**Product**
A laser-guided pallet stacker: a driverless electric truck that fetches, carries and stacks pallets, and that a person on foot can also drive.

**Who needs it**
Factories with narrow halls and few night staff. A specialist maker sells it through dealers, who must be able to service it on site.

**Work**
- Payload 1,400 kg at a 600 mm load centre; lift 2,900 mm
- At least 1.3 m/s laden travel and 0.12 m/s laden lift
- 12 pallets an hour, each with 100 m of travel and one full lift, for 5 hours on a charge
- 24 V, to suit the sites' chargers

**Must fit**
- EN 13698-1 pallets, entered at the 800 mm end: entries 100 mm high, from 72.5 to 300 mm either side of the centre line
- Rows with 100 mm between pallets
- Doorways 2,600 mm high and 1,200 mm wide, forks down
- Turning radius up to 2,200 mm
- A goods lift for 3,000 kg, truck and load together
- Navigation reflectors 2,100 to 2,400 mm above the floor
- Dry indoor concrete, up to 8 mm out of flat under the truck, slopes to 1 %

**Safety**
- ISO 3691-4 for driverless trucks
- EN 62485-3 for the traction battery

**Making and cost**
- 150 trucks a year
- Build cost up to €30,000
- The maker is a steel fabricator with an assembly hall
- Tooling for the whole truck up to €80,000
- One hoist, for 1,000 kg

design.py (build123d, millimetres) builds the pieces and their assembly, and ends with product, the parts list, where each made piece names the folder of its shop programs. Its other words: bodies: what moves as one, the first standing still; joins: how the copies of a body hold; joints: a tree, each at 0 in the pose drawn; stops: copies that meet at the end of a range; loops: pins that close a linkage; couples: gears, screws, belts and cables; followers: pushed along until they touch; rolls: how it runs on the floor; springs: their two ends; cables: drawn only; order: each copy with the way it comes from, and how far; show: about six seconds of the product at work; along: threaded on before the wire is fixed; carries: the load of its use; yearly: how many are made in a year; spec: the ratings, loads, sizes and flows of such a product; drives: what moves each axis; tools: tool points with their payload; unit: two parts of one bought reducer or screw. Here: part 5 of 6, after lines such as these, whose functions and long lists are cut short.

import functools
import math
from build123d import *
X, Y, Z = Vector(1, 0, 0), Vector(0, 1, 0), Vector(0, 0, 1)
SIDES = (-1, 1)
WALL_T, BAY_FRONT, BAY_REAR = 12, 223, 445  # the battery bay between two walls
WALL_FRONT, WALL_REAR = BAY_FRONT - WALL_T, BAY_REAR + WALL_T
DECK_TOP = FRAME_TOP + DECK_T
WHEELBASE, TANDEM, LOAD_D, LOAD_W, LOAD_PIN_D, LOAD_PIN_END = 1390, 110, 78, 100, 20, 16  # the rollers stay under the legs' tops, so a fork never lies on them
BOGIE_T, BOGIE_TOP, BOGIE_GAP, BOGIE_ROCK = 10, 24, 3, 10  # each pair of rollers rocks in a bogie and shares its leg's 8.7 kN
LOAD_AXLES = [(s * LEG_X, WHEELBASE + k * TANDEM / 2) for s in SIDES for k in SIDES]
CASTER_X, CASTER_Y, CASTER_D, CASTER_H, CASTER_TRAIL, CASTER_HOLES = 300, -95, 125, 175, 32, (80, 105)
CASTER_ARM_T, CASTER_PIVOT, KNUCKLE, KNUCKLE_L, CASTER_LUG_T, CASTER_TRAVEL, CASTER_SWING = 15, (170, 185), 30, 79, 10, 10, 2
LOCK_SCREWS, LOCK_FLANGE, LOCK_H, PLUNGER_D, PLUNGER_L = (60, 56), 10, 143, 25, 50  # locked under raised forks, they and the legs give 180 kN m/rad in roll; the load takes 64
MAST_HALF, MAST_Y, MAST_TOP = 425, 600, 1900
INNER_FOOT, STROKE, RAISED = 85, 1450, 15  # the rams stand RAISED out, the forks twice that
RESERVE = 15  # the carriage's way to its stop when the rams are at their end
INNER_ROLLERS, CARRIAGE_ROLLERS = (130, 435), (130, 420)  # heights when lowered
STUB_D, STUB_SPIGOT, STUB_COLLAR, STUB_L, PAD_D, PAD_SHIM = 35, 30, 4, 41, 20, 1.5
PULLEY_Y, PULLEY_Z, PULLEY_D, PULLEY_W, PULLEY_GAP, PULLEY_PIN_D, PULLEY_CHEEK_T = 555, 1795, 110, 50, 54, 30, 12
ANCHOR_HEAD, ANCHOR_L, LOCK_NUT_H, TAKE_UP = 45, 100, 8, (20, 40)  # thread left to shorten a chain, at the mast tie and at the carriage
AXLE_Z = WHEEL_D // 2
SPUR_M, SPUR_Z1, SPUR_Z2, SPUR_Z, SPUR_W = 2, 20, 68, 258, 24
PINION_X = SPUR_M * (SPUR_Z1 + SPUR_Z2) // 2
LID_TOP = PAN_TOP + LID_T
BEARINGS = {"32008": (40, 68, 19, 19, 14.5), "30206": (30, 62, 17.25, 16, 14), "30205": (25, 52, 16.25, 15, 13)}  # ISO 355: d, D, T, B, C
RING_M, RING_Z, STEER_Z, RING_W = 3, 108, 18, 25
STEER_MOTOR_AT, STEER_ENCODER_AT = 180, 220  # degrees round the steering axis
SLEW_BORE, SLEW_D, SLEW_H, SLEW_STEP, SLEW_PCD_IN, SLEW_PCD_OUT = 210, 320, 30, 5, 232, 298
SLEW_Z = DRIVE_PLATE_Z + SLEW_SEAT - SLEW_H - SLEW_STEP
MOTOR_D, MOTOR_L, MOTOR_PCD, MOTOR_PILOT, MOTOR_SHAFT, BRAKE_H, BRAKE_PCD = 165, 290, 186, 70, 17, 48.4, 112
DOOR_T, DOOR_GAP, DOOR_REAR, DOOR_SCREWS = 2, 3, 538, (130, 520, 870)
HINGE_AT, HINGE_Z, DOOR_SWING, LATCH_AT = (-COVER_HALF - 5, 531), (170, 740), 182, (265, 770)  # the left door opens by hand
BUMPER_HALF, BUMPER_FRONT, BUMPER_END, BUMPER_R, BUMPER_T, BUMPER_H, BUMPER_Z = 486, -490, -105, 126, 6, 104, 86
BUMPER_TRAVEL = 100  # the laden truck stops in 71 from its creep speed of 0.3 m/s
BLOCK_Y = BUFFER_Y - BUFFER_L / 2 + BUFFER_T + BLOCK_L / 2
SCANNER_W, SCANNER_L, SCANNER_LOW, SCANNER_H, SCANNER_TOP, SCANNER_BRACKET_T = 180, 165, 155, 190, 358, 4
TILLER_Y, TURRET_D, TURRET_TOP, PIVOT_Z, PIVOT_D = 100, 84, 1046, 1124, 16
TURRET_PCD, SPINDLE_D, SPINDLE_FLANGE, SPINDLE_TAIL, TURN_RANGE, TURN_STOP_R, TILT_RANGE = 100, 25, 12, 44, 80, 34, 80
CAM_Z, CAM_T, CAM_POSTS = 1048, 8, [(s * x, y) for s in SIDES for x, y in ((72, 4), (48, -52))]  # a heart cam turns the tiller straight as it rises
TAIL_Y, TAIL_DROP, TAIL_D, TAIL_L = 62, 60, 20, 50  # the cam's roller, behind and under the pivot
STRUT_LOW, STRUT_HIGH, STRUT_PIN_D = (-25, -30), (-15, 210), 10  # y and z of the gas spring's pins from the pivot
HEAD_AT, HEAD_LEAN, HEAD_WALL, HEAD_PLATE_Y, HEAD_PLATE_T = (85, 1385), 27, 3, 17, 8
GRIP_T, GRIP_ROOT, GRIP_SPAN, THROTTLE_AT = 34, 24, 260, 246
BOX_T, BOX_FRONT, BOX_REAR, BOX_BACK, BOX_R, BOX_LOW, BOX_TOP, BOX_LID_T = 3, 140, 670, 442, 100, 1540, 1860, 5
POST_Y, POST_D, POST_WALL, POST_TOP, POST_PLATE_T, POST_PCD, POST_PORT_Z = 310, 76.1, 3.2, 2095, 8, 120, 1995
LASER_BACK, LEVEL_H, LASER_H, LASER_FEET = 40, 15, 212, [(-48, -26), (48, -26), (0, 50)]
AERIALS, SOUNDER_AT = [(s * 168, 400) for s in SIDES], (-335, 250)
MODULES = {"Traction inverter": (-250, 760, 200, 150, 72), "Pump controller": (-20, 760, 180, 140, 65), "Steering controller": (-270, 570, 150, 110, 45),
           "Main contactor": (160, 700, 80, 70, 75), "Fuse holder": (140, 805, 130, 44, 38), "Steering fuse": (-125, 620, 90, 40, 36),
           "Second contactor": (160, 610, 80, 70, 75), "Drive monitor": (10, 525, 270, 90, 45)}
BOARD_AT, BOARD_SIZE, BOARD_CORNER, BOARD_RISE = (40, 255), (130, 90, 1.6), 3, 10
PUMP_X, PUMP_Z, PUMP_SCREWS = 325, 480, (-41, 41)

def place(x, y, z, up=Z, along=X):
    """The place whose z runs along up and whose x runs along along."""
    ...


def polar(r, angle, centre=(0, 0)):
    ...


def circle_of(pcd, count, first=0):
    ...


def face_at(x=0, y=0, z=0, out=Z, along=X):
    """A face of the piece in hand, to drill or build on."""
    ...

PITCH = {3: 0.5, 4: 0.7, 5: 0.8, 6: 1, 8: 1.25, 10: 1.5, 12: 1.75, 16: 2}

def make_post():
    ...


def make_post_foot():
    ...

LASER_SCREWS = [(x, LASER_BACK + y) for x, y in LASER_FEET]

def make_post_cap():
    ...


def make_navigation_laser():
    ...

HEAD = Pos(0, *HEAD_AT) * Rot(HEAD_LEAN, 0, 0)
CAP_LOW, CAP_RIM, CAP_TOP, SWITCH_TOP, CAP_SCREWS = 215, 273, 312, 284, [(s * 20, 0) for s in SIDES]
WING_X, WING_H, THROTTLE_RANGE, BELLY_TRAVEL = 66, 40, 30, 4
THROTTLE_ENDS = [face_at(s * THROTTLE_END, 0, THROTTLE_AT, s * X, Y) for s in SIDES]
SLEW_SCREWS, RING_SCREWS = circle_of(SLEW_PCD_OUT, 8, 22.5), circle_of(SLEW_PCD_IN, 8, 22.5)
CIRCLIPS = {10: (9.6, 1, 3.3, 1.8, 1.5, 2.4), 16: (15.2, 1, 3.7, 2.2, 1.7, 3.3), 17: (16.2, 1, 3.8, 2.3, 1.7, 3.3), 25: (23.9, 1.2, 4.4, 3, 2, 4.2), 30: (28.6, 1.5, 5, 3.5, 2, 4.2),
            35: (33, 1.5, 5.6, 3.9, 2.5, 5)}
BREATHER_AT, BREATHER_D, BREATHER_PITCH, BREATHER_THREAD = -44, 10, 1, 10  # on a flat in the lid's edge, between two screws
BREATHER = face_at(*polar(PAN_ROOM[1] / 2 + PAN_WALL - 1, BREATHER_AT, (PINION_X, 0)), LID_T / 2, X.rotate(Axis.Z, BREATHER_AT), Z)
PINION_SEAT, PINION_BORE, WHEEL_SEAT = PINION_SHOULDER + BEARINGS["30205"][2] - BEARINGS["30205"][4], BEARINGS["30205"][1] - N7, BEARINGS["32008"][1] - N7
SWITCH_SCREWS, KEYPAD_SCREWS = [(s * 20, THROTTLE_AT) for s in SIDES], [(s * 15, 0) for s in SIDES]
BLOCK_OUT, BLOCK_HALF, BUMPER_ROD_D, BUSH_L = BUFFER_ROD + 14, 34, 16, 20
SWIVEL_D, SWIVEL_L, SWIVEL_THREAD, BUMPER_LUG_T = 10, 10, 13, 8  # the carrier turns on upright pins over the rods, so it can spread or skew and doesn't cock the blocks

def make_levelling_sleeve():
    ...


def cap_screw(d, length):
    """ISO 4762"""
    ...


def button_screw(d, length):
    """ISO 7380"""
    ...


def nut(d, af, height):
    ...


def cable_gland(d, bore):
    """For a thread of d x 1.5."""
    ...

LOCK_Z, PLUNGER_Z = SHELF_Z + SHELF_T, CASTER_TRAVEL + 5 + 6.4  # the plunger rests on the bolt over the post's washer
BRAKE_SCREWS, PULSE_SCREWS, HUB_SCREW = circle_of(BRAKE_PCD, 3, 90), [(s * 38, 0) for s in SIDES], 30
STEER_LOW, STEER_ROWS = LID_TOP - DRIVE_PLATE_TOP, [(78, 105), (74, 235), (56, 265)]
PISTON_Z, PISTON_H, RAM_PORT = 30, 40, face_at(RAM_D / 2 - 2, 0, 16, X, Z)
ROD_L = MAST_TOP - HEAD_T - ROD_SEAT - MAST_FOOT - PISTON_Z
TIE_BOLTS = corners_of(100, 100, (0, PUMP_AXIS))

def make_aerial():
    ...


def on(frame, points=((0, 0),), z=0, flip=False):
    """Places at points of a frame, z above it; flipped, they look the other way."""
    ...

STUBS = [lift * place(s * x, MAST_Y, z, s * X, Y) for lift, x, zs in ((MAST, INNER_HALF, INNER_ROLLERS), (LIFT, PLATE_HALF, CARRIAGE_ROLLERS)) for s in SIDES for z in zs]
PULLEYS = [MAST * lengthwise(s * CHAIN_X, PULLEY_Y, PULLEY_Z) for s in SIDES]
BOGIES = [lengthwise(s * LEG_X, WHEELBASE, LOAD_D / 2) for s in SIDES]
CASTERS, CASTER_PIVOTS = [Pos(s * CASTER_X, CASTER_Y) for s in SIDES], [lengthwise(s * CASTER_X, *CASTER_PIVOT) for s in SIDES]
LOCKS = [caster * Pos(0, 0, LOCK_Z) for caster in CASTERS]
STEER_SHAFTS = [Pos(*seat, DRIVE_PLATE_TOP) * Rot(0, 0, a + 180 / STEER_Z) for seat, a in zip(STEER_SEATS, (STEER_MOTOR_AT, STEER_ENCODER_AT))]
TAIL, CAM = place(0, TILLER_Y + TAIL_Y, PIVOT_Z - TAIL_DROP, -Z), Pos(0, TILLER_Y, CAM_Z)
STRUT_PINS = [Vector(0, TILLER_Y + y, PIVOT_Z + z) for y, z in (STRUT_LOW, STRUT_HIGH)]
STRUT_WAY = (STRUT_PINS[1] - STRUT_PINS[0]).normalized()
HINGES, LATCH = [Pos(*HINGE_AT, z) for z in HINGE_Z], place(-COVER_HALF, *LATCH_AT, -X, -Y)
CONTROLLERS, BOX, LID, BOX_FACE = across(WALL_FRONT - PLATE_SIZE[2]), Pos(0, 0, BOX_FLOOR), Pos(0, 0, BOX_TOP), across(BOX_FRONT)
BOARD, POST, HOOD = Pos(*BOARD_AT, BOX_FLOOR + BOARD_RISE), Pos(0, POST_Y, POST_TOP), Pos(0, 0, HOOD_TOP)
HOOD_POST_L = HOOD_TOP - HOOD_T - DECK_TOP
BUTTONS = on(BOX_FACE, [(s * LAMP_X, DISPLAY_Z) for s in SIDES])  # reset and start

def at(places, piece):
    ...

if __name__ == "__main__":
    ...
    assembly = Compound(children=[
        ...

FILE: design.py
        *at([spot for button in BUTTONS for spot in on(button, z=-BOX_T, flip=True)], nut(22, 27, 5)),  # Button nut
        *at(on(LATCH, z=-DOOR_T, flip=True), nut(22, 27, 5)),  # Latch nut
        *at(on(LID, AERIALS), make_aerial()),  # Aerial
        *at(on(LID, AERIALS, -BOX_LID_T, True), nut(12, 17, 4)),  # Aerial nut
        LID * Pos(0, POST_Y) * make_post_foot(),  # Post foot-1
        LID * Pos(0, POST_Y, POST_PLATE_T) * make_post(),  # Post-1
        place(-POST_D / 2, POST_Y, POST_PORT_Z, -X, Y) * cable_gland(16, 8),  # Post gland-1
        POST * make_post_cap(),  # Post cap-1
        *at(on(LID * Pos(0, POST_Y), circle_of(POST_PCD, 4, 45), POST_PLATE_T), button_screw(8, 25)),  # Post screw
        *at(on(LID * Pos(0, POST_Y), circle_of(POST_PCD, 4, 45), -BOX_LID_T, True), nut(8, 13, 6.8)),  # Post nut
        *at(on(POST, LASER_SCREWS, POST_PLATE_T), make_levelling_sleeve()),  # Levelling sleeve
        POST * Pos(0, LASER_BACK, POST_PLATE_T + LEVEL_H) * make_navigation_laser(),  # Navigation laser-1
        *at(on(POST, LASER_SCREWS, flip=True), cap_screw(6, 35)),  # Laser screw
    ])


# The product

YELLOW, DARK, BLACK = "#e09a14", "#2b2d33", "#17181b"
S355, S235, DC01, GEAR_STEEL, ALUMINIUM = "structural steel S355", "mild steel S235", "steel DC01", "case-hardening steel 16MnCr5", "aluminium 6061-T6"


def made(material, finish, *names, **words):
    return {name: {"folder": name.lower().replace(" ", "_"), "material": material, "finish": finish, **words} for name in names}


def standard(sold_as, *names):
    return {name: {"bought": sold_as} for name in names}


def unit(sold_as, material, **parts):
    """A bought unit; each of its parts is (finish, grams) or (finish, grams, threads)."""
    return {name.replace("_", " "): {"bought": sold_as, "material": material, "finish": part[0], "grams": part[1], **({"threads": part[2]} if len(part) > 2 else {})}
            for name, part in parts.items()}


def threads(d, points, face, depth, male=False, pitch=None):
    """Threads that start at points of a face and run into it."""
    return [{"male": male, "d": d, "pitch": pitch or PITCH[d], "from": list(face.from_local_coords((x, y, 0))), "to": list(face.from_local_coords((x, y, -depth)))} for x, y in points]


def axial(d, z0, z1, male=False, pitch=None):
    return [{"male": male, "d": d, "pitch": pitch or PITCH[d], "from": [0, 0, z0], "to": [0, 0, z1]}]


def posts(name, d, af, length, stud):
    return {name: {"bought": f"hexagon standoff M{d} x {length}, male-female, {af} across flats, steel", "material": S235, "finish": "zinc steel",
                   "threads": axial(d, 0, -stud, True) + axial(d, length, length - min(length - 3, 12))}}


def clips(name, d):
    groove, t = CIRCLIPS[d][:2]
    return {name: {"bought": f"shaft circlip DIN 471 {d} x {t}, groove {groove} x {t + 0.1:g}", "material": "spring steel", "finish": "blackened spring steel", "flexible": True}}


def keys(name, size):
    return {name: {"bought": f"parallel key DIN6885 A {size}, steel C45", "material": "steel C45", "finish": "bright steel"}}


def tapers(name, size, cup, cone):
    d, outside, total, _, _ = BEARINGS[size]
    return unit(f"taper roller bearing {size}, {d} x {outside} x {total}", "bearing steel 100Cr6", **{f"{name} cup": ("ground steel", cup), f"{name} cone": ("ground steel", cone)})


PANEL_THREAD, STEER_THREAD = axial(22, 0, -16, True, 1), axial(10, STEER_LOW + 0.5, STEER_LOW + 20.5)
PIECES = {
    **made(S355, f"{DARK} paint", "Front wall", "Rear wall", "Battery floor", "Left leg", "Right leg", "Leg nose", "Roller cheek", "Ram steady", "Mast gusset", "Mast tie", "Tie web",
           "Tie gusset", "Nose rib", "Limit lug",
           "Skirt", "Caster shelf", "Drive web",
           "Drive plate", "Front frame", "Inner rail", "Inner tie", "Mast head", "Pulley cheek", "Carriage face", "Roller plate", "Chain lug", "Carriage stop",
           "Fork web", "Case lid", "Bogie stop", "Bogie plate", "Caster arm", "Caster knuckle", "Caster lug", "Head rib", "Head gusset", "Bumper bracket"),
    **made(S355, f"{YELLOW} paint", "Outer rail"),
    **made("structural steel S460MC", f"{DARK} paint", "Fork", "Fork rib"),
    **made("structural steel S460M", f"{DARK} paint", "Heel plate"),
    **made(S355, "steel", "Roller stub"),
    **made(S235, f"{DARK} paint", "Cover bracket", "Bay liner", "Latch strike", "Fork conduit", "Battery chock", "Deck", "Yoke", "Tiller arm", "Arm cover", "Head plate", "Scanner bracket", "Scanner roof", "Roller lug",
           "Box shell",
           "Box floor", "Box back", "Lid bar",
           "Box lid", "Post foot", "Post", "Post cap"),
    **made(DC01, f"{DARK} paint", "Door", "Battery door", "Hatch"),
    **made("aluminium 5052-H32", f"{DARK} paint", "Bumper carrier", "Bumper lug"),
    **made(DC01, f"{YELLOW} paint", "Left shoulder", "Right shoulder"),
    **made(S235, "steel", "Bearing retainer"),
    **made(S355, "blackened steel", "Centring cam"),
    **made("steel C45", "zinc steel", "Pulley", "Spindle", "Pivot pin", "Caster post"),
    **made("steel C45", "steel", "Cone spacer"),
    **made("alloy steel 42CrMo4", "steel", "Wheel shaft"),
    **made("alloy steel 42CrMo4", "zinc steel", "Load roller pin", "Bogie pin", "Pulley pin", "Strut pin"),
    **made("free-cutting steel 11SMnPb30", "zinc steel", "Pulley spacer", "End washer", "Bearing spacer", "Spindle spacer", "Levelling sleeve"),
    **made(GEAR_STEEL, "steel", "Motor pinion", "Spur wheel", "Steering pinion"),
    **made("steel C45", "steel", "Ring gear"),
    **made("ductile iron", "grey paint", "Gear case"),
    **made("cast iron", "grey paint", "Side cover"),
    **made(ALUMINIUM, "black anodised aluminium", "Turret", "Bumper block"),
    **made("aluminium 5052-H32", "aluminium", "Controller plate"),
    **made("acetal (POM)", "black plastic", "Thrust pad", "Cam roller"),
    **made(ALUMINIUM, "aluminium", "Short strut spacer", "Long strut spacer"),
    **made("ABS", f"{YELLOW} plastic", "Front cover", "Front panel", "Bumper strip"),
    **made("ABS", f"{DARK} plastic", "Top cover", "Tiller plinth"),
    **made("PC", "clear", "Guard"),
    **made("PC-ABS", f"{DARK} plastic", "Front head shell", "Rear head shell", "Left grip shell", "Right grip shell"),
    **made("PC-ABS", "#a82c3c plastic", "Belly cap"),
    **made("PC-ABS", "#2f5f58 plastic", "Throttle wing"),
    **made("spring steel", "blackened steel", "Bumper spring", "Caster spring"),
    **made("FR4", "green", "Interface board"),

    **standard("ISO4762 M3x6", "Board screw"), **standard("ISO4762 M4x8", "Module screw"), **standard("ISO4762 M4x10", "Encoder screw", "Junction screw"),
    **standard("ISO4762 M4x12", "Cap screw"), **standard("ISO4762 M4x16", "Keypad screw"),
    **standard("ISO4762 M5x10", "Controller screw", "Shell screw"), **standard("ISO4762 M5x16", "Keeper screw", "Switch screw"),
    **standard("ISO4762 M6x16", "Height encoder screw"), **standard("ISO4762 M6x20", "Steering encoder screw", "Yoke screw"),
    **standard("ISO4762 M6x25", "Side cover screw"), **standard("ISO4762 M6x35", "Laser screw"), **standard("ISO4762 M6x40", "Plug screw"), **standard("ISO4762 M6x50", "Tee screw"),
    **standard("ISO4762 M6x60", "Brake screw"), **standard("ISO4762 M6x90", "Tie bolt"),
    **standard("ISO4762 M8x20", "Turret screw", "Plate screw", "Lock screw"), **standard("ISO4762 M8x25", "Case screw", "Steering motor screw", "Steady screw"),
    **standard("ISO4762 M8x30", "Motor screw"), **standard("ISO4762 M8x60", "Chock screw"),
    **standard("ISO4762 M8x70", "Ring screw"), **standard("ISO4762 M10x30", "Stop screw"), **standard("ISO4762 M10x40", "Slewing screw"),
    **standard("ISO7380 M4x10", "Wing screw"), **standard("ISO7380 M4x12", "Display screw"), **standard("ISO7380 M5x12", "Retainer screw"),
    **standard("ISO7380 M5x8", "Latch screw"), **standard("ISO7380 M5x10", "Edge screw"), **standard("ISO7380 M6x10", "Shoulder screw"), **standard("ISO7380 M6x16", "Top cover screw"),
    **standard("ISO7380 M6x12", "Panel screw", "Scanner bracket screw", "Cover screw", "Door screw", "Guard screw", "Scanner screw", "Track screw", "Lid screw"),
    **standard("ISO7380 M6x45", "Grip screw"),
    **standard("ISO7380 M8x16", "Box screw", "Bumper bracket screw", "Cam screw"), **standard("ISO7380 M8x25", "Post screw"), **standard("ISO7380 M6x20", "Deck screw"),
    **standard("ISO10642 M8x30", "Caster post screw"), **standard("ISO10642 M10x30", "Power unit screw"),
    **standard("ISO10642 M12x70", "Ram foot screw"),
    **standard("ISO4017 M10x20", "Caster bolt", "End bolt"), **standard("ISO4017 M12x30", "Wheel bolt"), **standard("ISO4017 M12x60", "Ram head bolt"),
    **standard("ISO4032 M16", "Anchor nut"), **standard("ISO4035 M16", "Anchor lock nut"),
    **standard("ISO4026 M3x4", "Hub screw"),
    **standard("ISO2338 8x100", "Bumper stop pin"), **standard("ISO2338 8x24", "Case dowel"), **standard("ISO2338 8x60", "Ring dowel"),
    **standard("ISO4032 M4", "Display nut"), **standard("ISO4032 M6", "Guard nut"), **standard("ISO4032 M8", "Post nut"),
    **standard("ISO7089 M6", "Cover washer", "Panel washer", "Top cover washer", "Guard washer", "Grip washer"),
    **standard("BEARING 6204", "Load bearing outer ring", "Load bearing inner ring"), **standard("BEARING 6205", "Turret bearing outer ring", "Turret bearing inner ring"),
    **clips("Motor circlip", MOTOR_SHAFT), **clips("Pulley circlip", PULLEY_PIN_D), **clips("Roller circlip", STUB_D), **clips("Spindle circlip", SPINDLE_D),
    **clips("Pivot circlip", PIVOT_D), **clips("Bumper circlip", BUMPER_ROD_D), **clips("Strut circlip", STRUT_PIN_D),
    **keys("Crown key", "12 x 8 x 40"), **keys("Spur key", "8 x 7 x 20"), **keys("Motor key", "5 x 5 x 20"), **keys("Brake key", "6 x 6 x 14"), **keys("Steering key", "6 x 6 x 20"),
    **posts("Cover post", 6, 10, HOOD_POST_L, 8), **posts("Guard post", 6, 10, WALL_REAR - BOX_BACK, 10), **posts("Board post", 3, 5.5, BOARD_RISE, 5),
    **posts("Cam post", 8, 13, CAM_Z - DECK_TOP, 8),
    **tapers("Wheel bearing", "32008", 89, 181), **tapers("Cover bearing", "30206", 76, 154), **tapers("Pinion bearing", "30205", 52, 98),
    "Bore circlip": {"bought": "bore circlip DIN 472 62 x 2, groove 65 x 2.15", "material": "spring steel", "finish": "blackened spring steel", "flexible": True},
    **unit("shim ring DIN 988 20 x 28 x 1", "spring steel", Load_roller_shim=("steel", 2.4)),
    **unit("shim ring DIN 988 13 x 19 x 1.5", "spring steel", Pad_shim=("steel", 1.8)),
    **unit("shim ring DIN 988 25 x 35 x 0.5", "spring steel", Pinion_shim=("steel", 1.8)),
    **unit("shim ring DIN 988 50 x 62 x 1", "spring steel", Bearing_shim=("steel", 8)),
    **unit("shim ring DIN 988 40 x 50 x 1", "spring steel", Crown_shim=("steel", 5.5)),

    **unit("shim ring DIN 988 30 x 42 x 1", "spring steel", Pulley_shim=("steel", 5.3)),
    **unit("shim ring DIN 988 30 x 42 x 2.5", "spring steel", Pulley_washer=("steel", 13)),
    **unit("shim ring DIN 988 16 x 22 x 2", "spring steel", Pivot_shim=("steel", 2.8)),
    **unit("shim ring DIN 988 10 x 16 x 1", "spring steel", Strut_shim=("steel", 1)),
    **unit("hardened clamping washer DIN 6340 M8, 23 x 4", "steel C45", Steady_washer=("blackened steel", 11)),
    **unit("hardened clamping washer DIN 6340 M12, 35 x 5", "steel C45", Ram_head_washer=("blackened steel", 32)),
    **unit("spherical washer and conical seat DIN 6319 C and G for M12", "steel C45", Rod_seat=("blackened steel", 48)),
    **unit("sealing ring DIN 7603 A 14 x 18 x 1.5, copper", "copper", Sealing_ring=("copper", 1)),
    **unit("diamond locating pin 8 x 60, hardened and ground, press shank 16 long, 7.92 over its lands", "bearing steel 100Cr6", Diamond_pin=("ground steel", 16)),
    **unit("hardened dowel pin ISO 8734 8 x 20", "bearing steel 100Cr6", Turn_stop_pin=("ground steel", 8)),
    **unit("anchor bolt M16 x 100 for leaf chain BL534, with headed pin and split pin, 50 kN", "alloy steel 42CrMo4", Chain_anchor=("zinc steel", 280, axial(16, 0, -ANCHOR_L, True)),
           Chain_pin=("hardened steel", 7), Split_pin=("zinc steel", 0.3)),
    **unit("shoulder screw ISO 7379 12 x 50, M10", "alloy steel 42CrMo4", Roller_screw=("blackened steel", 70, axial(10, 0, -16, True))),
    **unit("shoulder screw ISO 7379 10 x 10, M8", "alloy steel 42CrMo4", Bumper_screw=("blackened steel", 21, axial(8, 0, -SWIVEL_THREAD, True))),
    **unit("hardened and ground guide shaft 16 h6 x 274, hard-chromed, with two DIN 471 grooves", "hardened shaft steel", Bumper_rod=("chrome", 430)),
    **unit("composite bush 16 x 18 x 20", "mild steel strip with sintered bronze and PTFE lining", Bumper_bush=("tin-plated steel", 8)),
    **unit("composite bush 20 x 23 x 10", "mild steel strip with sintered bronze and PTFE lining", Bogie_bush=("tin-plated steel", 8)),
    **unit("weld-on hinge 12 x 80", S235, Hinge_pin=(f"{DARK} paint", 48), Hinge_socket=(f"{DARK} paint", 52)),
    **unit("quarter-turn latch M22 with wing knob and detents", "zinc", Latch_housing=("black paint", 38, axial(22, 0, -13.9, True, 1)), Latch_knob=("black paint", 50, axial(5, -17.8, -7.8))),
    **unit("tongue 40 x 4 for a quarter-turn latch, square 8", S235, Latch_tongue=("zinc steel", 28)),
    **unit("roller track 780 x 40 x 30, sixteen steel rollers 25 on ball bearings, 60 kg each", "steel", Roller_track=("zinc steel", 3000)),
    **unit("pressure-sensitive safety edge 92 x 40 x 243 on its rail, trips under 80 N, 30 of overtravel, 8.2 kilohm", "rubber NBR, aluminium", Safety_edge=(f"{YELLOW} plastic", 450)),
    **unit("inductive proximity switch M8, short, range 3 mm, 24 V", "brass", Tilt_switch=("nickel", 12, axial(8, 0, -22, True, 1))),
    **unit("hex lock nut M8x1, 13 across flats, 4 high", "brass", Tilt_switch_nut=("nickel", 3, axial(8, 0, 4, pitch=1))),
    **unit("slotted spring pin ISO 8752 5 x 40, heavy duty, 17.54 kN", "spring steel", Spring_pin=("blackened steel", 4)),
    **unit("rotary shaft seal 50 x 72 x 8, type A, nbr", "rubber NBR", Shaft_seal=("black rubber", 37)),
    **unit("O-ring 140 x 3, NBR", "rubber NBR", Cover_seal=("black rubber", 4)),
    **unit("screw plug DIN908 M14x1.5, steel, hexagon socket 6", S235, Oil_plug=("zinc steel", 18, axial(14, 0, -12, True, 1.5))),
    **unit("gearbox breather plug M10x1 with a sintered bronze cap, 14 across flats", "brass", Breather=("brass", 12, axial(BREATHER_D, 0, -8, True, BREATHER_PITCH))),
    **unit("flanged composite bush 16 x 18 x 9, flange 24", "mild steel strip with sintered bronze and PTFE lining", Pivot_bush=("tin-plated steel", 5)),
    **unit("polyamide gland M25x1.5 for a harness of 13 to 17", "PA6", Cable_gland=("black plastic", 16, axial(25, 0, -11, True, 1.5))),
    **unit("polyamide gland M16x1.5 for a cable of 4.5 to 10", "PA6", Post_gland=("black plastic", 7, axial(16, 0, -7, True, 1.5))),
    **{name: {"bought": f"push-in rubber grommet for a {hole} mm hole, {hole} x {bore}, {t} mm panel", "material": "rubber", "finish": "black rubber", "grams": grams, "flexible": True}
       for name, t, hole, bore, grams in (("Box grommet", BOX_T, 12, 8, 1), ("Scanner grommet", SCANNER_BRACKET_T, 12, 8, 1), ("Wall grommet", WALL_T, 12, 8, 1.5),
                                          ("Power grommet", WALL_T, 20, 12, 4))},
    **unit("polyamide lock nut M25x1.5, 30 across flats, 5 high", "PA6", Gland_nut=("black plastic", 2, axial(25, 0, 5, pitch=1.5))),
    **unit("hex lock nut M22x1, 27 across flats, 5 high", "brass", Panel_nut=(M22_NUT := ("nickel", 10, axial(22, 0, 5, pitch=1)))),
    **unit("hex lock nut M22x1 for a push button, 27 across flats, 5 high", "brass", Button_nut=M22_NUT),
    **unit("hex lock nut M22x1 for a latch, 27 across flats, 5 high", "brass", Latch_nut=M22_NUT),
    **unit("hex lock nut M12x1, 17 across flats, 4 high", "brass", Aerial_nut=(M12_NUT := ("nickel", 4, axial(12, 0, 4, pitch=1)))),
    **unit("hex lock nut M12x1 for a sensor, 17 across flats, 4 high", "brass", Switch_nut=M12_NUT),
    **unit("hex lock nut M18x1, 24 across flats, 4 high", "brass", Photocell_nut=("nickel", 8, axial(18, 0, 4, pitch=1))),
    **unit("double-row ball bearing 3206-2RS, 30 x 62 x 23.8", "bearing steel 100Cr6", Pulley_bearing_outer_ring=("ground steel", 180), Pulley_bearing_inner_ring=("ground steel", 110)),
    **unit("sealed mast roller bearing 35 x 89.6 x 36, hub 32, static 75 kN", "bearing steel 100Cr6", Mast_roller=("ground steel", 1100), Mast_roller_inner_ring=("ground steel", 290)),
    **unit("polyurethane load roller 78 x 100, steel core for 6204 bearings, 720 kg", "steel core, polyurethane tread", Load_roller=("#5a2a1a plastic", 1130)),
    **unit("heavy swivel castor 125 x 50 polyurethane, plate 108 x 136, 500 kg", "steel", Caster_plate=("zinc steel", 1500), Caster_fork=("zinc steel", 1700),
           Caster_wheel=("#5a2a1a plastic", 1800)),
    **unit("hydraulic lock cylinder, plunger 25, stroke 20, 10 kN, with a sprung oil store and a seat valve 24 V 14 W that is shut without current", "steel",
           Caster_lock=("black paint", 1900), Lock_plunger=("chrome", 190)),
    **unit("polyurethane drive wheel 230 x 75, five holes on 80, 1500 kg", "cast iron, polyurethane tread", Wheel_centre=("grey paint", 4600), Tyre=("#5a2a1a plastic", 1200)),
    **unit("spiral bevel gearbox set 7:45, module 3, case-hardened and lapped as a pair", GEAR_STEEL, Crown_wheel=("steel", 1900),
           Bevel_pinion=("steel", 450, axial(10, SPUR_Z + SPUR_W - 0.5, SPUR_Z + SPUR_W - 24.5))),
    **unit("four-point slewing bearing 210 x 320 x 35, greased, with lip seals and two dowel holes", "bearing steel", Slewing_inner_ring=("steel", 4900),
           Slewing_outer_ring=("steel", 5400, threads(10, SLEW_SCREWS, face_at(z=SLEW_STEP + SLEW_H), SLEW_H))),
    **unit("three-phase traction motor for 24 V, 2.8 kW, 2750 rpm, 9.7 N m, 22 N m peak", "steel, copper, aluminium",
           Traction_motor=("dark grey paint", 25000, threads(6, BRAKE_SCREWS, face_at(z=MOTOR_L), 15)), Motor_shaft=("steel", 1000)),
    **unit("spring-applied brake 16 N m, 24 V, bore 20, 128 x 48.4", S235, Brake_body=("zinc steel", 2340, threads(4, PULSE_SCREWS, face_at(z=BRAKE_H), 10)), Brake_disc=("black", 255)),
    **unit("hollow-shaft safety encoder 58, bore 20, sine and cosine, PL d, 24 V", "aluminium", Motor_encoder=("black plastic", 200),
           Motor_encoder_hub=("steel", 70, threads(3, [(0, 0)], face_at(14, 0, HUB_SCREW, X, Y), 4))),
    **unit("hollow-shaft absolute encoder 58, bore 25, CAN, 24 V", "aluminium", Tiller_sensor=("black plastic", 200),
           Tiller_sensor_hub=("steel", 85, threads(3, [(0, 0)], face_at(SPINDLE_D / 2 + 4, 0, HUB_SCREW, X, Y), 4))),
    **unit("planetary gear motor 24 V 300 W, 50:1, 60 rpm, 40 N m, 70 N m peak, with encoder", "steel", Steering_motor=("black paint", 5900),
           Steering_motor_shaft=("steel", 230, STEER_THREAD)),
    **unit("multiturn safety encoder 58 on a bearing flange, PL d, CAN, 24 V", "aluminium", Steering_encoder=("aluminium", 800), Steering_encoder_shaft=("steel", 230, STEER_THREAD)),
    **unit("single-acting hydraulic cylinder, plunger 40, stroke 1450, 180 bar", "steel",
           Ram_barrel=("black paint", 13000, axial(12, 0, 22) + threads(16, [(0, 0)], RAM_PORT, 14, pitch=1.5)), Ram_rod=("chrome", 17900, axial(12, ROD_L, ROD_L - 26))),
    **unit("hydraulic power unit 24 V 3 kW, 10.5 l/min at 145 bar, relief at 160 bar, 5.5 l tank, check, relief and lowering valves", "steel, aluminium",
           Valve_block=("aluminium", 5500, threads(10, [(x, 0) for x in PUMP_SCREWS], face_at(out=Y), 20)),
           Pump_motor=("black paint", 12500), Oil_tank=("black paint", 6800, threads(6, TIE_BOLTS, face_at(z=-35), 13))),
    **unit("hose-burst valve in a banjo elbow M16x1.5, 180 bar", "steel", Burst_valve=("zinc steel", 130, axial(16, 0, -12, True, 1.5))),
    **unit("bulkhead union ISO 8434-1 12L, M18x1.5, with its lock nut", "steel", Hose_union=("zinc steel", 95, axial(18, 0, -33, True, 1.5)),
           Union_nut=("zinc steel", 12, axial(18, 0, 6, pitch=1.5))),
    **unit("hydraulic tee block G3/8 with flow limiter", "steel", Tee_block=("zinc steel", 900)),
    **unit("draw-wire encoder 3 m, CAN, 24 V", "aluminium", Height_encoder=("aluminium", 1100)),
    **unit("lead-acid traction battery 24 V 375 Ah, twelve 3 PzS cells in a steel tray 790 x 212 x 627", "lead, polypropylene, steel", Battery_tray=("dark grey paint", 40000),
           Battery_cells=("black plastic", 248000)),
    **unit("battery connector 350 A, keyed, two SB350 housings 108 x 70 x 33, 183 long when mated", "PC", Battery_socket=("red plastic", 300), Battery_plug=("red plastic", 300)),
    **unit("AC motor controller 24 V 250 A, CAN", "aluminium", Traction_inverter=("black plastic", 2200)),
    **unit("pump motor controller 24 V 300 A, CAN", "aluminium", Pump_controller=("black plastic", 1700)),
    **unit("steering motor controller 24 V 45 A, CAN", "aluminium", Steering_controller=("black plastic", 800)),
    **unit("main contactor 24 V 200 A, with a mirror contact", "PBT-GF30 V0", Main_contactor=("grey plastic", 650)),
    **unit("two-channel drive safety module 24 V 10 A, PL d, safety CAN: two encoder inputs, two feedback inputs, six tested 2 A outputs, eleven M12 sockets", "aluminium",
           Drive_monitor=("yellow plastic", 900)),
    **unit("fuse holder with 200 A strip fuse and 16 A control fuse", "PBT-GF30 V0", Fuse_holder=("grey plastic", 180)),
    **unit("fuse holder with 30 A strip fuse", "PBT-GF30 V0", Steering_fuse=("grey plastic", 90)),
    **unit("distribution box for 24 V and CAN: inlet and key relay 16 A, M23 harness outlet and drive outlet fused 10 A each, and eleven M12 sensor sockets fused 2 A each", "PBT-GF30 V0",
           Junction_box=("grey plastic", 850)),
    **unit("passive sensor splitter 24 V, three ways", "PBT-GF30 V0", Sensor_splitter=("grey plastic", 160)),
    **unit("fanless vehicle computer 24 V 25 W, Ethernet and CAN", "aluminium", Vehicle_computer=("aluminium", 2200)),
    **unit("two-channel safety controller 24 V 6 W with relay outputs", "PC V0", Safety_controller=("yellow plastic", 600)),
    **unit("wireless LAN client 24 V 5 W", "aluminium", Radio=("blue paint", 400)),
    **unit("isolated DC converter 24 V to 24 V 150 W", "aluminium", Converter=("aluminium", 700)),
    **unit("navigation laser scanner 360 degrees, 24 V 36 W", "aluminium", Navigation_laser=("#3a4252 paint", 2400, threads(6, LASER_FEET, face_at(z=14), 14))),
    **unit("safety laser scanner 190 degrees, 24 V 19 W", "aluminium",
           Personnel_scanner=("#1c2738 paint", 3300, [t for s in SIDES for t in threads(6, [(-s * 40, z) for z in (40, 140)], face_at(s * SCANNER_W / 2, out=s * X, along=s * Y), 12)])),
    **unit("photoelectric sensor M18, 24 V", "brass", Photocell=("nickel", 60, axial(18, 0, -45, True, 1))),
    **unit("inductive proximity switch M12, flush, range 4 mm, 24 V", "brass", Proximity_switch=("nickel", 30, axial(12, 0, -35, True, 1))),
    **unit("tiller switch unit: self-centring throttle sensor and sprung belly contact, CAN, 24 V", "PA6",
           Tiller_switch=("black plastic", 110, threads(5, [(x, -z) for x, z in SWITCH_SCREWS], face_at(y=HEAD_PLATE_Y, out=Y), 10)),
           Throttle_shaft=("steel", 120, [t for end in THROTTLE_ENDS for t in threads(4, [(0, 0)], end, 10)]),
           Belly_plunger=("black plastic", 20, threads(4, CAP_SCREWS, face_at(z=SWITCH_TOP), 12))),
    **unit("sealed keypad with lift, lower and horn keys, 24 V", "PA6", Keypad=("grey plastic", 35, threads(4, KEYPAD_SCREWS, face_at(out=-Z), 10))),
    **unit("gas spring 8/18 with eyes for 10 mm pins, stroke 72, length 244, 600 N", S235, Gas_spring_tube=("black paint", 120), Gas_spring_rod=("chrome", 55)),
    **unit("emergency stop button 22 mm, 40 mm head, twist release, 2 NC", "PA6", Stop_button=("yellow plastic", 14, axial(22, -13, -0.5, True, 1.5)), Stop_button_head=("red plastic", 14),
           Stop_button_nut=("grey plastic", 4, axial(22, -8, -2, pitch=1.5)), Stop_button_contacts=("grey plastic", 28)),
    **unit("key switch 22 mm, three positions (manual, off, automatic), 2 NO", "PA6", Key_switch=("black plastic", 70, PANEL_THREAD)),
    **unit("push button 22 mm, flush, 1 NO, 24 V", "PA6", Push_button=("grey plastic", 40, PANEL_THREAD)),
    **unit("LED signal lamp 22 mm, 42 mm green lens, 24 V 1 W", "PC", Lamp=("#7dffb0 plastic", 35, PANEL_THREAD)),
    **unit("warning sounder 22 mm, 80 mm dome, 24 V 2 W", "ABS", Sounder=(f"{DARK} plastic", 110, PANEL_THREAD)),
    **unit("text display 24 V 2 W, CAN, cut-out 132 x 34", "PC", Display=("#aab0b4 plastic", 160)),
    **unit("stub aerial 2.4 and 5 GHz, M12 stud", "ABS", Aerial=(f"{BLACK} plastic", 45, axial(12, 0, -14, True, 1))),
}


def copies(name, *numbers):
    """The copies 1 to n of a piece, or first to last."""
    first, last = numbers if len(numbers) == 2 else (1, numbers[0] if numbers else 1)
    return [f"{name}-{k}" for k in range(first, last + 1)]


def one(*names):
    return [f"{name}-1" for name in names]


def joined(how, *pairs):
    """Joins of (copies, copies): one by one, or each of the first to the second."""
    listed = lambda names: [names] if isinstance(names, str) else names
    return [[a, b, how] for left, right in pairs for a, b in zip(listed(left), listed(right) * len(listed(left)) if isinstance(right, str) else right)]


def twice(names):
    return [name for name in names for _ in SIDES]


def hinge(name, parent, where, axis, **words):
    return {"name": name, "type": "hinge", "on": parent, "moves": name, "at": list(where), "axis": list(axis), **words}


def slide(name, parent, where, axis, span, **words):
    return {"name": name, "type": "slide", "on": parent, "moves": name, "at": list(where), "axis": list(axis), "range": list(span), **words}


BODIES = {
    "frame": one("Front wall"),
    "steering": [*one("Gear case", "Shaft seal", "Wheel bearing cup", "Cover bearing cup", "Side cover", "Cover seal", "Bearing shim", "Bearing spacer", "Bearing retainer", "Case lid",
                      "Breather", "Ring gear", "Slewing inner ring", "Traction motor",
                      "Brake body", "Motor encoder"), *copies("Case dowel", 2), *one("Ring dowel", "Diamond pin"), *copies("Oil plug", 2), *copies("Sealing ring", 2), *copies("Side cover screw", 6), *copies("Pinion bearing cup", 2),
                 *copies("Retainer screw", 4), *copies("Case screw", 8),
                 *copies("Ring screw", 8), *copies("Motor screw", 4),
                 *copies("Brake screw", 3), *copies("Encoder screw", 2)],
    "traction": [*one("Wheel shaft", "Wheel bearing cone", "Cover bearing cone", "Crown shim", "Crown key", "Crown wheel", "End washer", "End bolt", "Wheel centre", "Tyre"), *copies("Wheel bolt", 5)],
    "pinion shaft": [*one("Bevel pinion", "Pinion shim", "Cone spacer", "Spur key", "Spur wheel"), *copies("Pinion bearing cone", 2), "End washer-2", "End bolt-2"],
    "traction rotor": one("Motor shaft", "Motor key", "Motor pinion", "Motor circlip", "Brake key", "Brake disc", "Motor encoder hub", "Hub screw"),
    "steering pinion": [*one("Steering motor shaft", "Steering key", "Steering pinion"), "End washer-3", "End bolt-3"],
    "encoder pinion": ["Steering encoder shaft-1", "Steering key-2", "Steering pinion-2", "End washer-4", "End bolt-4"],
    "mast": [*one("Mast head", "Head rib", "Inner tie"), *[name for piece in ("Inner rail", "Head gusset", "Pulley bearing inner ring", "Pulley pin", "Keeper screw", "Pulley circlip", "Pulley washer",
                                                                                    "Ram rod", "Rod seat", "Ram head washer", "Ram head bolt")
                                               for name in copies(piece, 2)],
             *[name for piece in ("Pulley cheek", "Pulley spacer", "Pulley shim", "Roller stub", "Mast roller inner ring", "Roller circlip", "Pad shim", "Thrust pad") for name in copies(piece, 4)]],
    "forks": [*one("Carriage face", "Heel plate", "Chain lug", "Sensor splitter"), *copies("Junction screw", 5, 8), *[name for piece in ("Roller plate", "Carriage stop", "Fork", "Fork web", "Fork conduit")
            for name in copies(piece, 2)], *copies("Stop screw", 4), *copies("Fork rib", 4), *copies("Nose rib", 4), *copies("Photocell", 3), *copies("Photocell nut", 3),
              *[name for piece in ("Roller stub", "Mast roller inner ring", "Roller circlip", "Pad shim", "Thrust pad") for name in copies(piece, 5, 8)],
              *[name for piece in ("Chain anchor", "Chain pin", "Split pin", "Anchor lock nut", "Anchor nut") for name in copies(piece, 3, 4)], *copies("Anchor nut", 7, 8)],
    **{f"pulley {k}": [f"Pulley-{k}", f"Pulley bearing outer ring-{k}", f"Bore circlip-{k}"] for k in (1, 2)},
    **{f"mast roller {k}": [f"Mast roller-{k}"] for k in range(1, 9)},
    **{f"load roller {k}": [f"Load roller-{k}", *copies("Load bearing outer ring", 2 * k - 1, 2 * k)] for k in range(1, 5)},
    **{f"bogie {k}": [*[name for piece in ("Bogie plate", "Bogie bush", "Load roller pin") for name in copies(piece, 2 * k - 1, 2 * k)],
                      *[name for piece in ("Load bearing inner ring", "Load roller shim") for name in copies(piece, 4 * k - 3, 4 * k)]] for k in (1, 2)},
    **{f"caster arm {k}": [*[f"Caster {part}-{k}" for part in ("arm", "knuckle", "post", "post screw", "plate")], *copies("Caster bolt", 4 * k - 3, 4 * k),
                           *copies("Pivot bush", 2 * k + 1, 2 * k + 2), f"End washer-{k + 4}", f"End bolt-{k + 4}"] for k in (1, 2)},
    **{f"caster lock {k}": [f"Lock plunger-{k}"] for k in (1, 2)},
    **{f"caster {k}": [f"Caster fork-{k}"] for k in (1, 2)},
    **{f"caster wheel {k}": [f"Caster wheel-{k}"] for k in (1, 2)},
    "tiller turn": [*one("Spindle", "Spindle circlip", "Turn stop pin", "Tilt switch", "Tilt switch nut", "Tiller sensor hub", "Spindle spacer", "Yoke", "Strut pin", "Strut circlip"),
                    "Hub screw-2", *copies("Strut shim", 2), *copies("Turret bearing inner ring", 2),
                    *copies("Yoke screw", 4), *copies("Pivot bush", 2), *copies("Short strut spacer", 2)],
    "tiller tilt": [*one("Tiller arm", "Arm cover", "Pivot pin", "Pivot shim", "Pivot circlip", "Head plate", "Tiller switch", "Front head shell", "Rear head shell"), "Strut pin-2",
                    "Strut circlip-2", *copies("Strut shim", 3, 4), *one("Roller lug", "Roller screw", "Keypad"), *copies("Keypad screw", 2),
                    *copies("Grip washer", 4), *copies("Grip screw", 4), *copies("Shell screw", 4),
                    *[name for piece in ("Long strut spacer", "Left grip shell", "Right grip shell", "Switch screw") for name in copies(piece, 2)]],
    "throttle": ["Throttle shaft-1", *copies("Throttle wing", 2), *copies("Wing screw", 2)],
    "belly switch": [*one("Belly plunger", "Belly cap"), *copies("Cap screw", 2)],
    "cam roller": one("Cam roller"),
    "door": [*one("Battery door", "Latch housing", "Latch nut"), *copies("Hinge socket", 2)],
    "latch": one("Latch knob", "Latch tongue", "Latch screw"),
    "gas spring rod": one("Gas spring rod"),
    "gas spring tube": one("Gas spring tube"),
    "bumper": [*one("Bumper carrier", "Bumper strip"), *copies("Bumper block", 2), *copies("Bumper bush", 4), *copies("Bumper stop pin", 2), *copies("Bumper lug", 4), *copies("Bumper screw", 4),
               *copies("Safety edge", 2), *copies("Edge screw", 8)],
}

HEAD_Y, HEAD_Z = Vector(0, *polar(1, HEAD_LEAN)), Vector(0, *polar(1, 90 + HEAD_LEAN))
LIFT_RANGE, CARRIAGE_RANGE = (-RAISED, STROKE - RAISED), (-RAISED, STROKE - RAISED + RESERVE)
JOINTS = [
    hinge("steering", "frame", (0, 0, SLEW_Z + SLEW_H / 2), Z, range=[-90, 90]),
    hinge("traction", "steering", (0, 0, AXLE_Z), X),
    hinge("pinion shaft", "steering", (PINION_X, 0, PINION_SEAT), Z),
    hinge("traction rotor", "steering", (0, 0, LID_TOP), Z),
    *[hinge(name, "frame", shaft.position, Z) for name, shaft in zip(("steering pinion", "encoder pinion"), STEER_SHAFTS)],
    slide("mast", "frame", (0, MAST_Y, INNER_ROLLERS[0]), Z, LIFT_RANGE),
    slide("forks", "mast", (0, MAST_Y, CARRIAGE_ROLLERS[0]), Z, CARRIAGE_RANGE),
    *[hinge(f"pulley {k}", "mast", pulley.position, X) for k, pulley in enumerate(PULLEYS, 1)],
    *[hinge(f"mast roller {k}", "mast" if k < 5 else "forks", (stub * Pos(0, 0, STUB_L / 2)).position, X) for k, stub in enumerate(STUBS, 1)],
    *[hinge(f"bogie {k}", "frame", bogie.position, X, range=[-BOGIE_ROCK, BOGIE_ROCK]) for k, bogie in enumerate(BOGIES, 1)],
    *[hinge(f"load roller {k}", f"bogie {(k + 1) // 2}", (x, y, LOAD_D / 2), X) for k, (x, y) in enumerate(LOAD_AXLES, 1)],
    *[hinge(f"caster arm {k}", "frame", pivot.position, X, range=[-CASTER_SWING, CASTER_SWING]) for k, pivot in enumerate(CASTER_PIVOTS, 1)],
    *[slide(f"caster lock {k}", "frame", (lock * Pos(0, 0, PLUNGER_Z + PLUNGER_L / 2)).position, Z, (-CASTER_TRAVEL, CASTER_TRAVEL)) for k, lock in enumerate(LOCKS, 1)],
    *[hinge(f"caster {k}", f"caster arm {k}", (s * CASTER_X, CASTER_Y, 150), Z) for k, s in enumerate(SIDES, 1)],
    *[hinge(f"caster wheel {k}", f"caster {k}", (s * CASTER_X, CASTER_Y + CASTER_TRAIL, CASTER_D / 2), X) for k, s in enumerate(SIDES, 1)],
    hinge("tiller turn", "frame", (0, TILLER_Y, TURRET_TOP), Z, range=[-TURN_RANGE, TURN_RANGE], after={"tiller tilt": 45}),  # upright, the centring cam locks it straight
    hinge("tiller tilt", "tiller turn", (0, TILLER_Y, PIVOT_Z), X, range=[0, TILT_RANGE], holds_by="hand"),  # let go, its gas spring brings it upright
    hinge("throttle", "tiller tilt", (HEAD * Pos(0, 0, THROTTLE_AT)).position, X, range=[-THROTTLE_RANGE, THROTTLE_RANGE], holds_by="hand"),  # springs in the switch unit return this and the next
    slide("belly switch", "tiller tilt", (HEAD * Pos(0, 0, SWITCH_TOP - 10)).position, -HEAD_Z, (0, BELLY_TRAVEL), holds_by="hand"),
    hinge("cam roller", "tiller tilt", (TAIL * Pos(0, 0, TAIL_L / 2)).position, Z),
    hinge("door", "frame", (*HINGE_AT, HINGE_Z[0] + 40), -Z, range=[0, DOOR_SWING], after={"latch": 90}, holds_by=["Latch tongue-1", "Latch strike-1"]),
    hinge("latch", "door", LATCH.position, -X, range=[0, 90], holds_by=["Latch housing-1", "Latch knob-1"]),
    hinge("gas spring rod", "tiller turn", STRUT_PINS[0], X),
    slide("gas spring tube", "gas spring rod", STRUT_PINS[1], STRUT_WAY, (-68, 4)),
    slide("bumper", "frame", (0, BLOCK_Y, BUMPER_Z), Y, (0, BUMPER_TRAVEL)),
]

JOINS = [
    # MAG welds: fillets, and full-depth seams at the forks' heels and the outer rails' feet. Screws in the drive unit, the carriage and the tiller are set with thread locker
    *joined("weld", (LEGS := one("Left leg", "Right leg"), "Front wall-1"), (LEGS, "Rear wall-1"), (one("Front wall", "Rear wall"), "Battery floor-1"), (LEGS, "Battery floor-1"),
            (copies("Roller cheek", 4), twice(LEGS)), (copies("Roller cheek", 4), twice(copies("Leg nose", 2))), (LEGS, copies("Outer rail", 2)), ("Latch strike-1", "Front wall-1"),
            (copies("Mast gusset", 2), "Rear wall-1"), (copies("Mast gusset", 2), copies("Outer rail", 2)), (copies("Outer rail", 2), "Mast tie-1"),
            (one("Limit lug", "Tie web"), "Mast tie-1"),
            (copies("Tie gusset", 2), "Tie web-1"), (copies("Tie gusset", 2), copies("Outer rail", 2)), ("Bay liner-1", "Front frame-1"),
            ("Skirt-1", "Front wall-1"),
            (copies("Caster shelf", 2), "Skirt-1"), (copies("Drive web", 2), "Front wall-1"), (copies("Drive web", 2), copies("Caster shelf", 2)),
            (copies("Drive web", 2), "Drive plate-1"),
            (one("Front wall", "Front frame"), "Drive plate-1"), (copies("Drive web", 2), "Front frame-1"), (copies("Cover bracket", 4), "Front wall-1"),
            (copies("Caster lug", 4), "Front wall-1"), (copies("Caster knuckle", 2), copies("Caster arm", 2)), (copies("Roller cheek", 4), twice(copies("Bogie stop", 2))),
            (copies("Hinge pin", 2), "Mast gusset-1"), (copies("Hinge socket", 2), "Battery door-1"), (LEGS, copies("Mast gusset", 2)),
            (["Head rib-1", *copies("Head gusset", 2)], "Mast head-1"), (copies("Head gusset", 2), "Head rib-1"), (copies("Head gusset", 2), copies("Inner rail", 2)),
            (copies("Inner rail", 2), "Inner tie-1"), (copies("Inner rail", 2), "Mast head-1"), (copies("Pulley cheek", 4), "Mast head-1"),
            (copies("Roller stub", 8), twice(copies("Inner rail", 2) + copies("Roller plate", 2))),
            (copies("Roller plate", 2), "Carriage face-1"), (copies("Roller plate", 2), "Chain lug-1"), (one("Chain lug", "Carriage face"), "Heel plate-1"), (copies("Fork", 2), "Heel plate-1"),
            (copies("Fork rib", 4), twice(copies("Fork", 2))), (copies("Fork conduit", 2), copies("Fork", 2)), (copies("Bumper lug", 4), "Bumper carrier-1"),
            (copies("Fork rib", 4), "Heel plate-1"), (copies("Fork web", 2), copies("Fork", 2)), (copies("Nose rib", 4), twice(copies("Fork", 2))),
            (copies("Nose rib", 4), twice(copies("Fork web", 2))), (copies("Roller plate", 2), "Heel plate-1"),
            (one("Arm cover", "Head plate", "Roller lug"), "Tiller arm-1"), ("Scanner roof-1", "Scanner bracket-1"),
            ([*one("Box floor", "Box back"), *copies("Lid bar", 3)], "Box shell-1"), ("Box back-1", "Box floor-1"), (one("Post foot", "Post cap"), "Post-1")),
    *joined("press", (copies("Load bearing outer ring", 8), twice(copies("Load roller", 4))), (copies("Spring pin", 2), copies("Bogie pin", 2)),
            (copies("Bogie bush", 4), copies("Bogie plate", 4)), *[(copies("Load roller pin", 2 * k - 1, 2 * k), plate) for k in (1, 2) for plate in copies("Bogie plate", 2 * k - 1, 2 * k)],
            (copies("Pivot bush", 3, 6), twice(copies("Caster knuckle", 2))), (copies("Case dowel", 2), "Gear case-1"), (one("Ring dowel", "Diamond pin"), "Case lid-1"),
            (copies("Thrust pad", 8), copies("Roller stub", 8)),
            ([*one("Shaft seal", "Wheel bearing cup"), *copies("Pinion bearing cup", 2)], "Gear case-1"), (one("Wheel bearing cone", "Cover bearing cone"), "Wheel shaft-1"), (copies("Pinion bearing cone", 2), "Bevel pinion-1"),
            ("Cover bearing cup-1", "Side cover-1"), (copies("Pulley bearing outer ring", 2), copies("Pulley", 2)),
            (copies("Turret bearing outer ring", 2), "Turret-1"), ("Turn stop pin-1", "Spindle-1"), ([*copies("Pivot bush", 2), "Strut pin-1"], "Yoke-1"),
            (copies("Bumper stop pin", 2), copies("Bumper block", 2)), (copies("Bumper bush", 4), twice(copies("Bumper block", 2)))),
    *joined("snap", (copies("Box grommet", 2), "Box back-1"), ("Scanner grommet-1", "Scanner bracket-1"), (copies("Power grommet", 2), "Front wall-1"),
            (copies("Wall grommet", 2), one("Front wall", "Rear wall"))),
    *joined("glue", ("Bumper strip-1", "Bumper carrier-1"), (copies("Left grip shell", 2), copies("Right grip shell", 2)), ("Tiller plinth-1", "Top cover-1")),  # foam tape; solvent
    *joined("rests", *[("Battery tray-1", track) for track in copies("Roller track", 2)]),  # between the walls and two chocks
]


def put(names, way=None, travel=0, **words):
    names = [names] if isinstance(names, str) else names
    return {"put": names, **({"from": list(way), "travel": travel} if way is not None else {}), **words}


def screwed(name, count, way, travel):
    """The washers of a cover, then its screws."""
    return [put(copies(f"{name} {part}", count), way, travel) for part in ("washer", "screw")]


def sides(name, count, travel, first=1, way=X):
    """Half of the copies come from the left, the others from the right."""
    half = count // 2
    return [put(copies(name, first + k * half, first + (k + 1) * half - 1), way * s, travel) for k, s in enumerate(SIDES)]


def group(name, steps, way=None, travel=0, **words):
    return [{"group": name, "steps": steps}, put(f"@{name}", way, travel, **words)]


def mast_rollers(first):
    pairs = [put([*copies("Mast roller inner ring", k, k + 1), *copies("Mast roller", k, k + 1)], X * s, 40) for k, s in zip((first, first + 2), SIDES)]
    return [*pairs, *sides("Roller circlip", 4, 15, first), *sides("Pad shim", 4, 15, first), *sides("Thrust pad", 4, 15, first)]


def load_roller(k):
    bearing = lambda n: [f"Load bearing outer ring-{n}", f"Load bearing inner ring-{n}"]
    return [put(f"Load roller shim-{2 * k - 1}", X, 125), *group(f"load roller {k}", [put(f"Load roller-{k}"), put(bearing(2 * k - 1), -X, 20), put(bearing(2 * k), X, 20)], X, 125),
            put(f"Load roller shim-{2 * k}", X, 20)]


def bogie(k):
    left, right = 2 * k - 1, 2 * k
    return group(f"bogie {k}", [put(f"Bogie plate-{left}"), put(f"Bogie bush-{left}", X, 15), put(copies("Load roller pin", left, right), X, 15), *load_roller(left), *load_roller(right),
                                put(f"Bogie plate-{right}", X, 15), put(f"Bogie bush-{right}", X, 15)], -Z, 90)


def caster(k):
    bolts = copies("Caster bolt", 4 * k - 3, 4 * k)
    steps = [put(f"Caster arm-{k}"), put(f"Caster knuckle-{k}", Y, 20), *sides("Pivot bush", 2, 15, 2 * k + 1), put(f"Caster post-{k}", Z, 20), put(f"Caster post screw-{k}", -Z, 40),
             put([f"Caster plate-{k}", f"Caster fork-{k}", f"Caster wheel-{k}"], -Z, 30),
             *[put(bolts[n::2], path=[[0, 0, -30], [0, s * 80, 0]]) for n, s in enumerate(SIDES)], put(f"Caster spring-{k}", Z, 125)]
    return [*group(f"caster {k}", steps, -Z, 320), put(f"Pivot pin-{k + 1}", -X, 120), put(f"Pivot shim-{k + 1}", X, 15), put(f"Pivot circlip-{k + 1}", X, 15),
            put(f"End washer-{k + 4}", Z, 20), put(f"End bolt-{k + 4}", Z, 40), put([f"Caster lock-{k}", f"Lock plunger-{k}"], Z, 120), put(copies("Lock screw", 4 * k - 3, 4 * k), Z, 30)]


def pulley(k):
    out = X * SIDES[k - 1]
    steps = [put(f"Pulley-{k}"), put([f"Pulley bearing outer ring-{k}", f"Pulley bearing inner ring-{k}"], X, 40), put(f"Bore circlip-{k}", X, 15), put(f"Pulley spacer-{2 * k - 1}", -X, 15),
             put(f"Pulley spacer-{2 * k}", X, 15), *sides("Pulley shim", 2, 15, 2 * k - 1)]
    return [*group(f"pulley {k}", steps, Y, 150), put(f"Pulley pin-{k}", -out, 90), put(f"Keeper screw-{k}", -out, 25), put(f"Pulley washer-{k}", out, 15), put(f"Pulley circlip-{k}", out, 15)]


def anchors(first):
    last = first + 1
    steps = lambda k: [put([f"Chain anchor-{k}", f"Chain pin-{k}", f"Split pin-{k}"]), put(f"Anchor lock nut-{k}", -Z, ANCHOR_L)]
    return [*[step for k in (first, last) for step in group(f"anchor {k}", steps(k), Z, 110)], put(copies("Anchor nut", first, last), -Z, 75),
            put(copies("Anchor nut", first + 4, last + 4), -Z, 60)]


def strut_pin(k):
    return [*group(f"strut pin {k}", [put(f"Strut pin-{k}"), put(f"Strut shim-{2 * k - 1}", X, 115)], -X, 115), put(f"Strut shim-{2 * k}", X, 15), put(f"Strut circlip-{k}", X, 15)]


def steering_unit(name, k):
    below = [[0, 0, -60], [30, 0, 0], [0, 0, -300]]
    steps = [put(one(name, f"{name} shaft")), put(f"Steering key-{k}", Vector(*polar(1, (STEER_MOTOR_AT, STEER_ENCODER_AT)[k - 1] + 180 / STEER_Z)), 20)]
    return [*group(name.lower(), steps, Z, 120), put(copies(f"{name} screw", 4), Z, 40),
            *[put(copy, path=below) for copy in (f"Steering pinion-{k}", f"End washer-{k + 2}", f"End bolt-{k + 2}")]]


ORDER = [
    # The chassis with the outer mast, welded in a jig and painted
    put("Front wall-1"), put(LEGS, Y, 50), put("Battery floor-1", Z, 50), put("Rear wall-1", Z, 100), put("Latch strike-1", Y, 20), put(copies("Outer rail", 2), Z, 50),
    put(copies("Mast gusset", 2), Z, 50),
    put("Mast tie-1", -Y, 50), put("Tie web-1", Z, 30), put(copies("Tie gusset", 2), Z, 90), put("Limit lug-1", -Z, 30), put(["Roller cheek-1", "Roller cheek-3"], -X, 30),
    put(["Roller cheek-2", "Roller cheek-4"], X, 30),
    put(copies("Leg nose", 2), Y, 60), put(copies("Bogie stop", 2), Z, 30), put(copies("Caster lug", 4), -Y, 30),
    put("Skirt-1", -Y, 50), put(copies("Drive web", 2), Z, 120), put(copies("Caster shelf", 2), Z, 100), put("Drive plate-1", Z, 50), put("Front frame-1", Z, 300), put("Bay liner-1", Z, 200),
    put(copies("Cover bracket", 4), -Y, 50), put(copies("Hinge pin", 2), -X, 20),
    # Wheels
    *bogie(1), *bogie(2), *sides("Bogie pin", 2, 160), put(copies("Spring pin", 2), -Z, 60), *caster(1), *caster(2),
    # The drive unit
    *group("drive unit", [
        put("Gear case-1"), put("Shaft seal-1", -X, 20), put(one("Wheel bearing cup", "Wheel bearing cone"), X, 130), put("Wheel shaft-1", -X, 130), put("Crown shim-1", X, 100),
        put("Crown key-1", path=[[0, 6, 0], [100, 0, 0]]),
        put("Crown wheel-1", X, 110), put("Cover bearing cone-1", X, 60), put("End washer-1", X, 40), put("End bolt-1", X, 50),
        *group("side cover", [put("Side cover-1"), put("Bearing shim-1", -X, 30), put("Cover bearing cup-1", -X, 30), put("Cover seal-1", -X, 50)], X, 60),
        put(copies("Side cover screw", 6), X, 35),
        put(copies("Sealing ring", 2), X, 20), put(copies("Oil plug", 2), X, 20),
        *group("pinion shaft", [put("Bevel pinion-1"), put("Pinion shim-1", Z, 100), put(one("Pinion bearing cone", "Pinion bearing cup"), Z, 100), put("Cone spacer-1", Z, 90),
                                put("Bearing spacer-1", Z, 90),
                                put(["Pinion bearing cone-2", "Pinion bearing cup-2"], Z, 60)], Z, 150),
        put("Bearing retainer-1", Z, 60), put(copies("Retainer screw", 4), Z, 60), put("Spur key-1", path=[[*polar(12, 180 / SPUR_Z2), 0], [0, 0, 60]]), put("Spur wheel-1", Z, 60),
        put("End washer-2", Z, 30), put("End bolt-2", Z, 40),
        put(copies("Case dowel", 2), Z, 20), *group("case lid", [put("Case lid-1"), put(one("Ring dowel", "Diamond pin"), Z, 30)], Z, 30),  # the pin's lands stand across the line between the two
        put(copies("Case screw", 8), Z, 45), put("Breather-1", BREATHER.z_dir, 20), put("Ring gear-1", Z, 55),
        put(one("Slewing inner ring", "Slewing outer ring"), Z, 40),
        put(copies("Ring screw", 8), Z, 80),
        *group("traction motor", [
            put(one("Traction motor", "Motor shaft")), put(one("Motor key", "Brake key"), X, 20), put("Motor pinion-1", -Z, 40), put("Motor circlip-1", -Z, 15),
            put(one("Brake disc", "Brake body"), Z, 100),
            put(copies("Brake screw", 3), Z, 70), put(one("Motor encoder", "Motor encoder hub"), Z, 40), put(copies("Encoder screw", 2), Z, 40), put("Hub screw-1", X, 20)], Z, 140),
        put(copies("Motor screw", 4), Z, 80), put(one("Wheel centre", "Tyre"), -X, 90), put(copies("Wheel bolt", 5), -X, 50)], -Z, 720),
    put(copies("Slewing screw", 8), Z, 50), *steering_unit("Steering motor", 1), *steering_unit("Steering encoder", 2),
    # Rams, inner mast and carriage
    put(copies("Ram steady", 2), -Z, 20), *screwed("Steady", 4, -Z, 35),
    *[put([f"Ram barrel-{k}", f"Ram rod-{k}"], path=[[0, 0, 1700]]) for k in (1, 2)], put(copies("Ram foot screw", 2), -Z, 80), put(copies("Rod seat", 2), Z, 20),
    *[put(f"Burst valve-{k}", path=[[-s * 14.5, 0, 0], [0, 0, 60], [-s * 60, 0, 0], [0, 300, 0]]) for k, s in enumerate(SIDES, 1)], *anchors(1), put("Proximity switch-1", -Y, 50),
    put("Switch nut-1", -Y, 40),
    put("Tee block-1", Y, 40), put(copies("Tee screw", 2), Y, 60), put("Height encoder-1", Y, 40), put(copies("Height encoder screw", 4), Y, 30),
    put("Guard-1", path=[[0, 3, 0], [0, 0, -45], [0, 400, 0]]), *screwed("Guard", 3, Y, 16),
    *group("inner mast", [
        put("Inner tie-1"), put(copies("Inner rail", 2), Y, 50), put("Mast head-1", Z, 50), put(copies("Pulley cheek", 4), -Z, 30), put(copies("Head gusset", 2), -Y, 30),
        put("Head rib-1", -Y, 30), *sides("Roller stub", 4, 30), *mast_rollers(1),
        *pulley(1), *pulley(2),
        *group("carriage", [
            put("Heel plate-1"), put("Carriage face-1", Z, 30), put(copies("Roller plate", 2), -Y, 30), put("Chain lug-1", -Y, 130), *sides("Roller stub", 4, 30, 5), put(copies("Fork", 2), Y, 30),
            put(copies("Fork conduit", 2), -Z, 70), put(copies("Fork rib", 4), -Z, 70),
            put(copies("Fork web", 2), -Z, 50), put(copies("Nose rib", 4), -Z, 40), *mast_rollers(5), *anchors(3), put(copies("Photocell", 3), -Y, 60),
            put(copies("Photocell nut", 3), -Y, 45),
            put("Sensor splitter-1", -Y, 120), put(copies("Junction screw", 5, 8), Z, 45)], -Z, 620),
        *sides("Carriage stop", 2, 40, way=-X), *sides("Stop screw", 4, 40, way=-X)], Z, 1900),
    put(copies("Ram head washer", 2), Z, 20), put(copies("Ram head bolt", 2), Z, 70),
    # Hydraulics, controllers and battery
    *group("power unit", [put("Valve block-1"), put("Pump motor-1", Z, 30), put("Oil tank-1", -Z, 30), put(copies("Tie bolt", 4), Z, 330)], path=[[0, -8, 0], [0, 0, 760]]),
    put(copies("Power unit screw", 2), Y, 40), put("Hose union-1", -Y, 40), put("Union nut-1", Y, 30),
    *group("controller plate", [put("Controller plate-1"), put([*one(*(name for name in MODULES if name != "Second contactor")), "Main contactor-2"], -Y, 30),
                                put(copies("Controller screw", 4 * len(MODULES)), -Y, 90)], Z, 480),
    put(copies("Plate screw", 4), -Y, 30),
    put(one("Battery socket", "Battery plug"), Y, 30), put(copies("Plug screw", 2), Y, 55), put([*copies("Power grommet", 2), *copies("Wall grommet", 2)], -Y, 25),
    put(copies("Roller track", 2), Z, 40), put(copies("Track screw", 6), Z, 40),
    put(one("Battery tray", "Battery cells"), -X, 850), put(copies("Battery chock", 2), Z, 60), put(copies("Chock screw", 4), Z, 70),
    *group("battery door", [put("Battery door-1"), put(copies("Hinge socket", 2), -X, 20), put(one("Latch housing", "Latch knob"), -X, 30), put("Latch nut-1", X, 25)],
           turn={"at": [*HINGE_AT, 0], "axis": [0, 0, -1], "angle": 90}, path=[[0, 0, 35], [-50, 0, 0]]),

    put("Latch tongue-1", path=[[6, 0, 0], [0, 20, 0], [60, 0, 0], [0, 0, 250]]), put("Latch screw-1", path=[[20, 0, 0], [0, 0, 250]]),
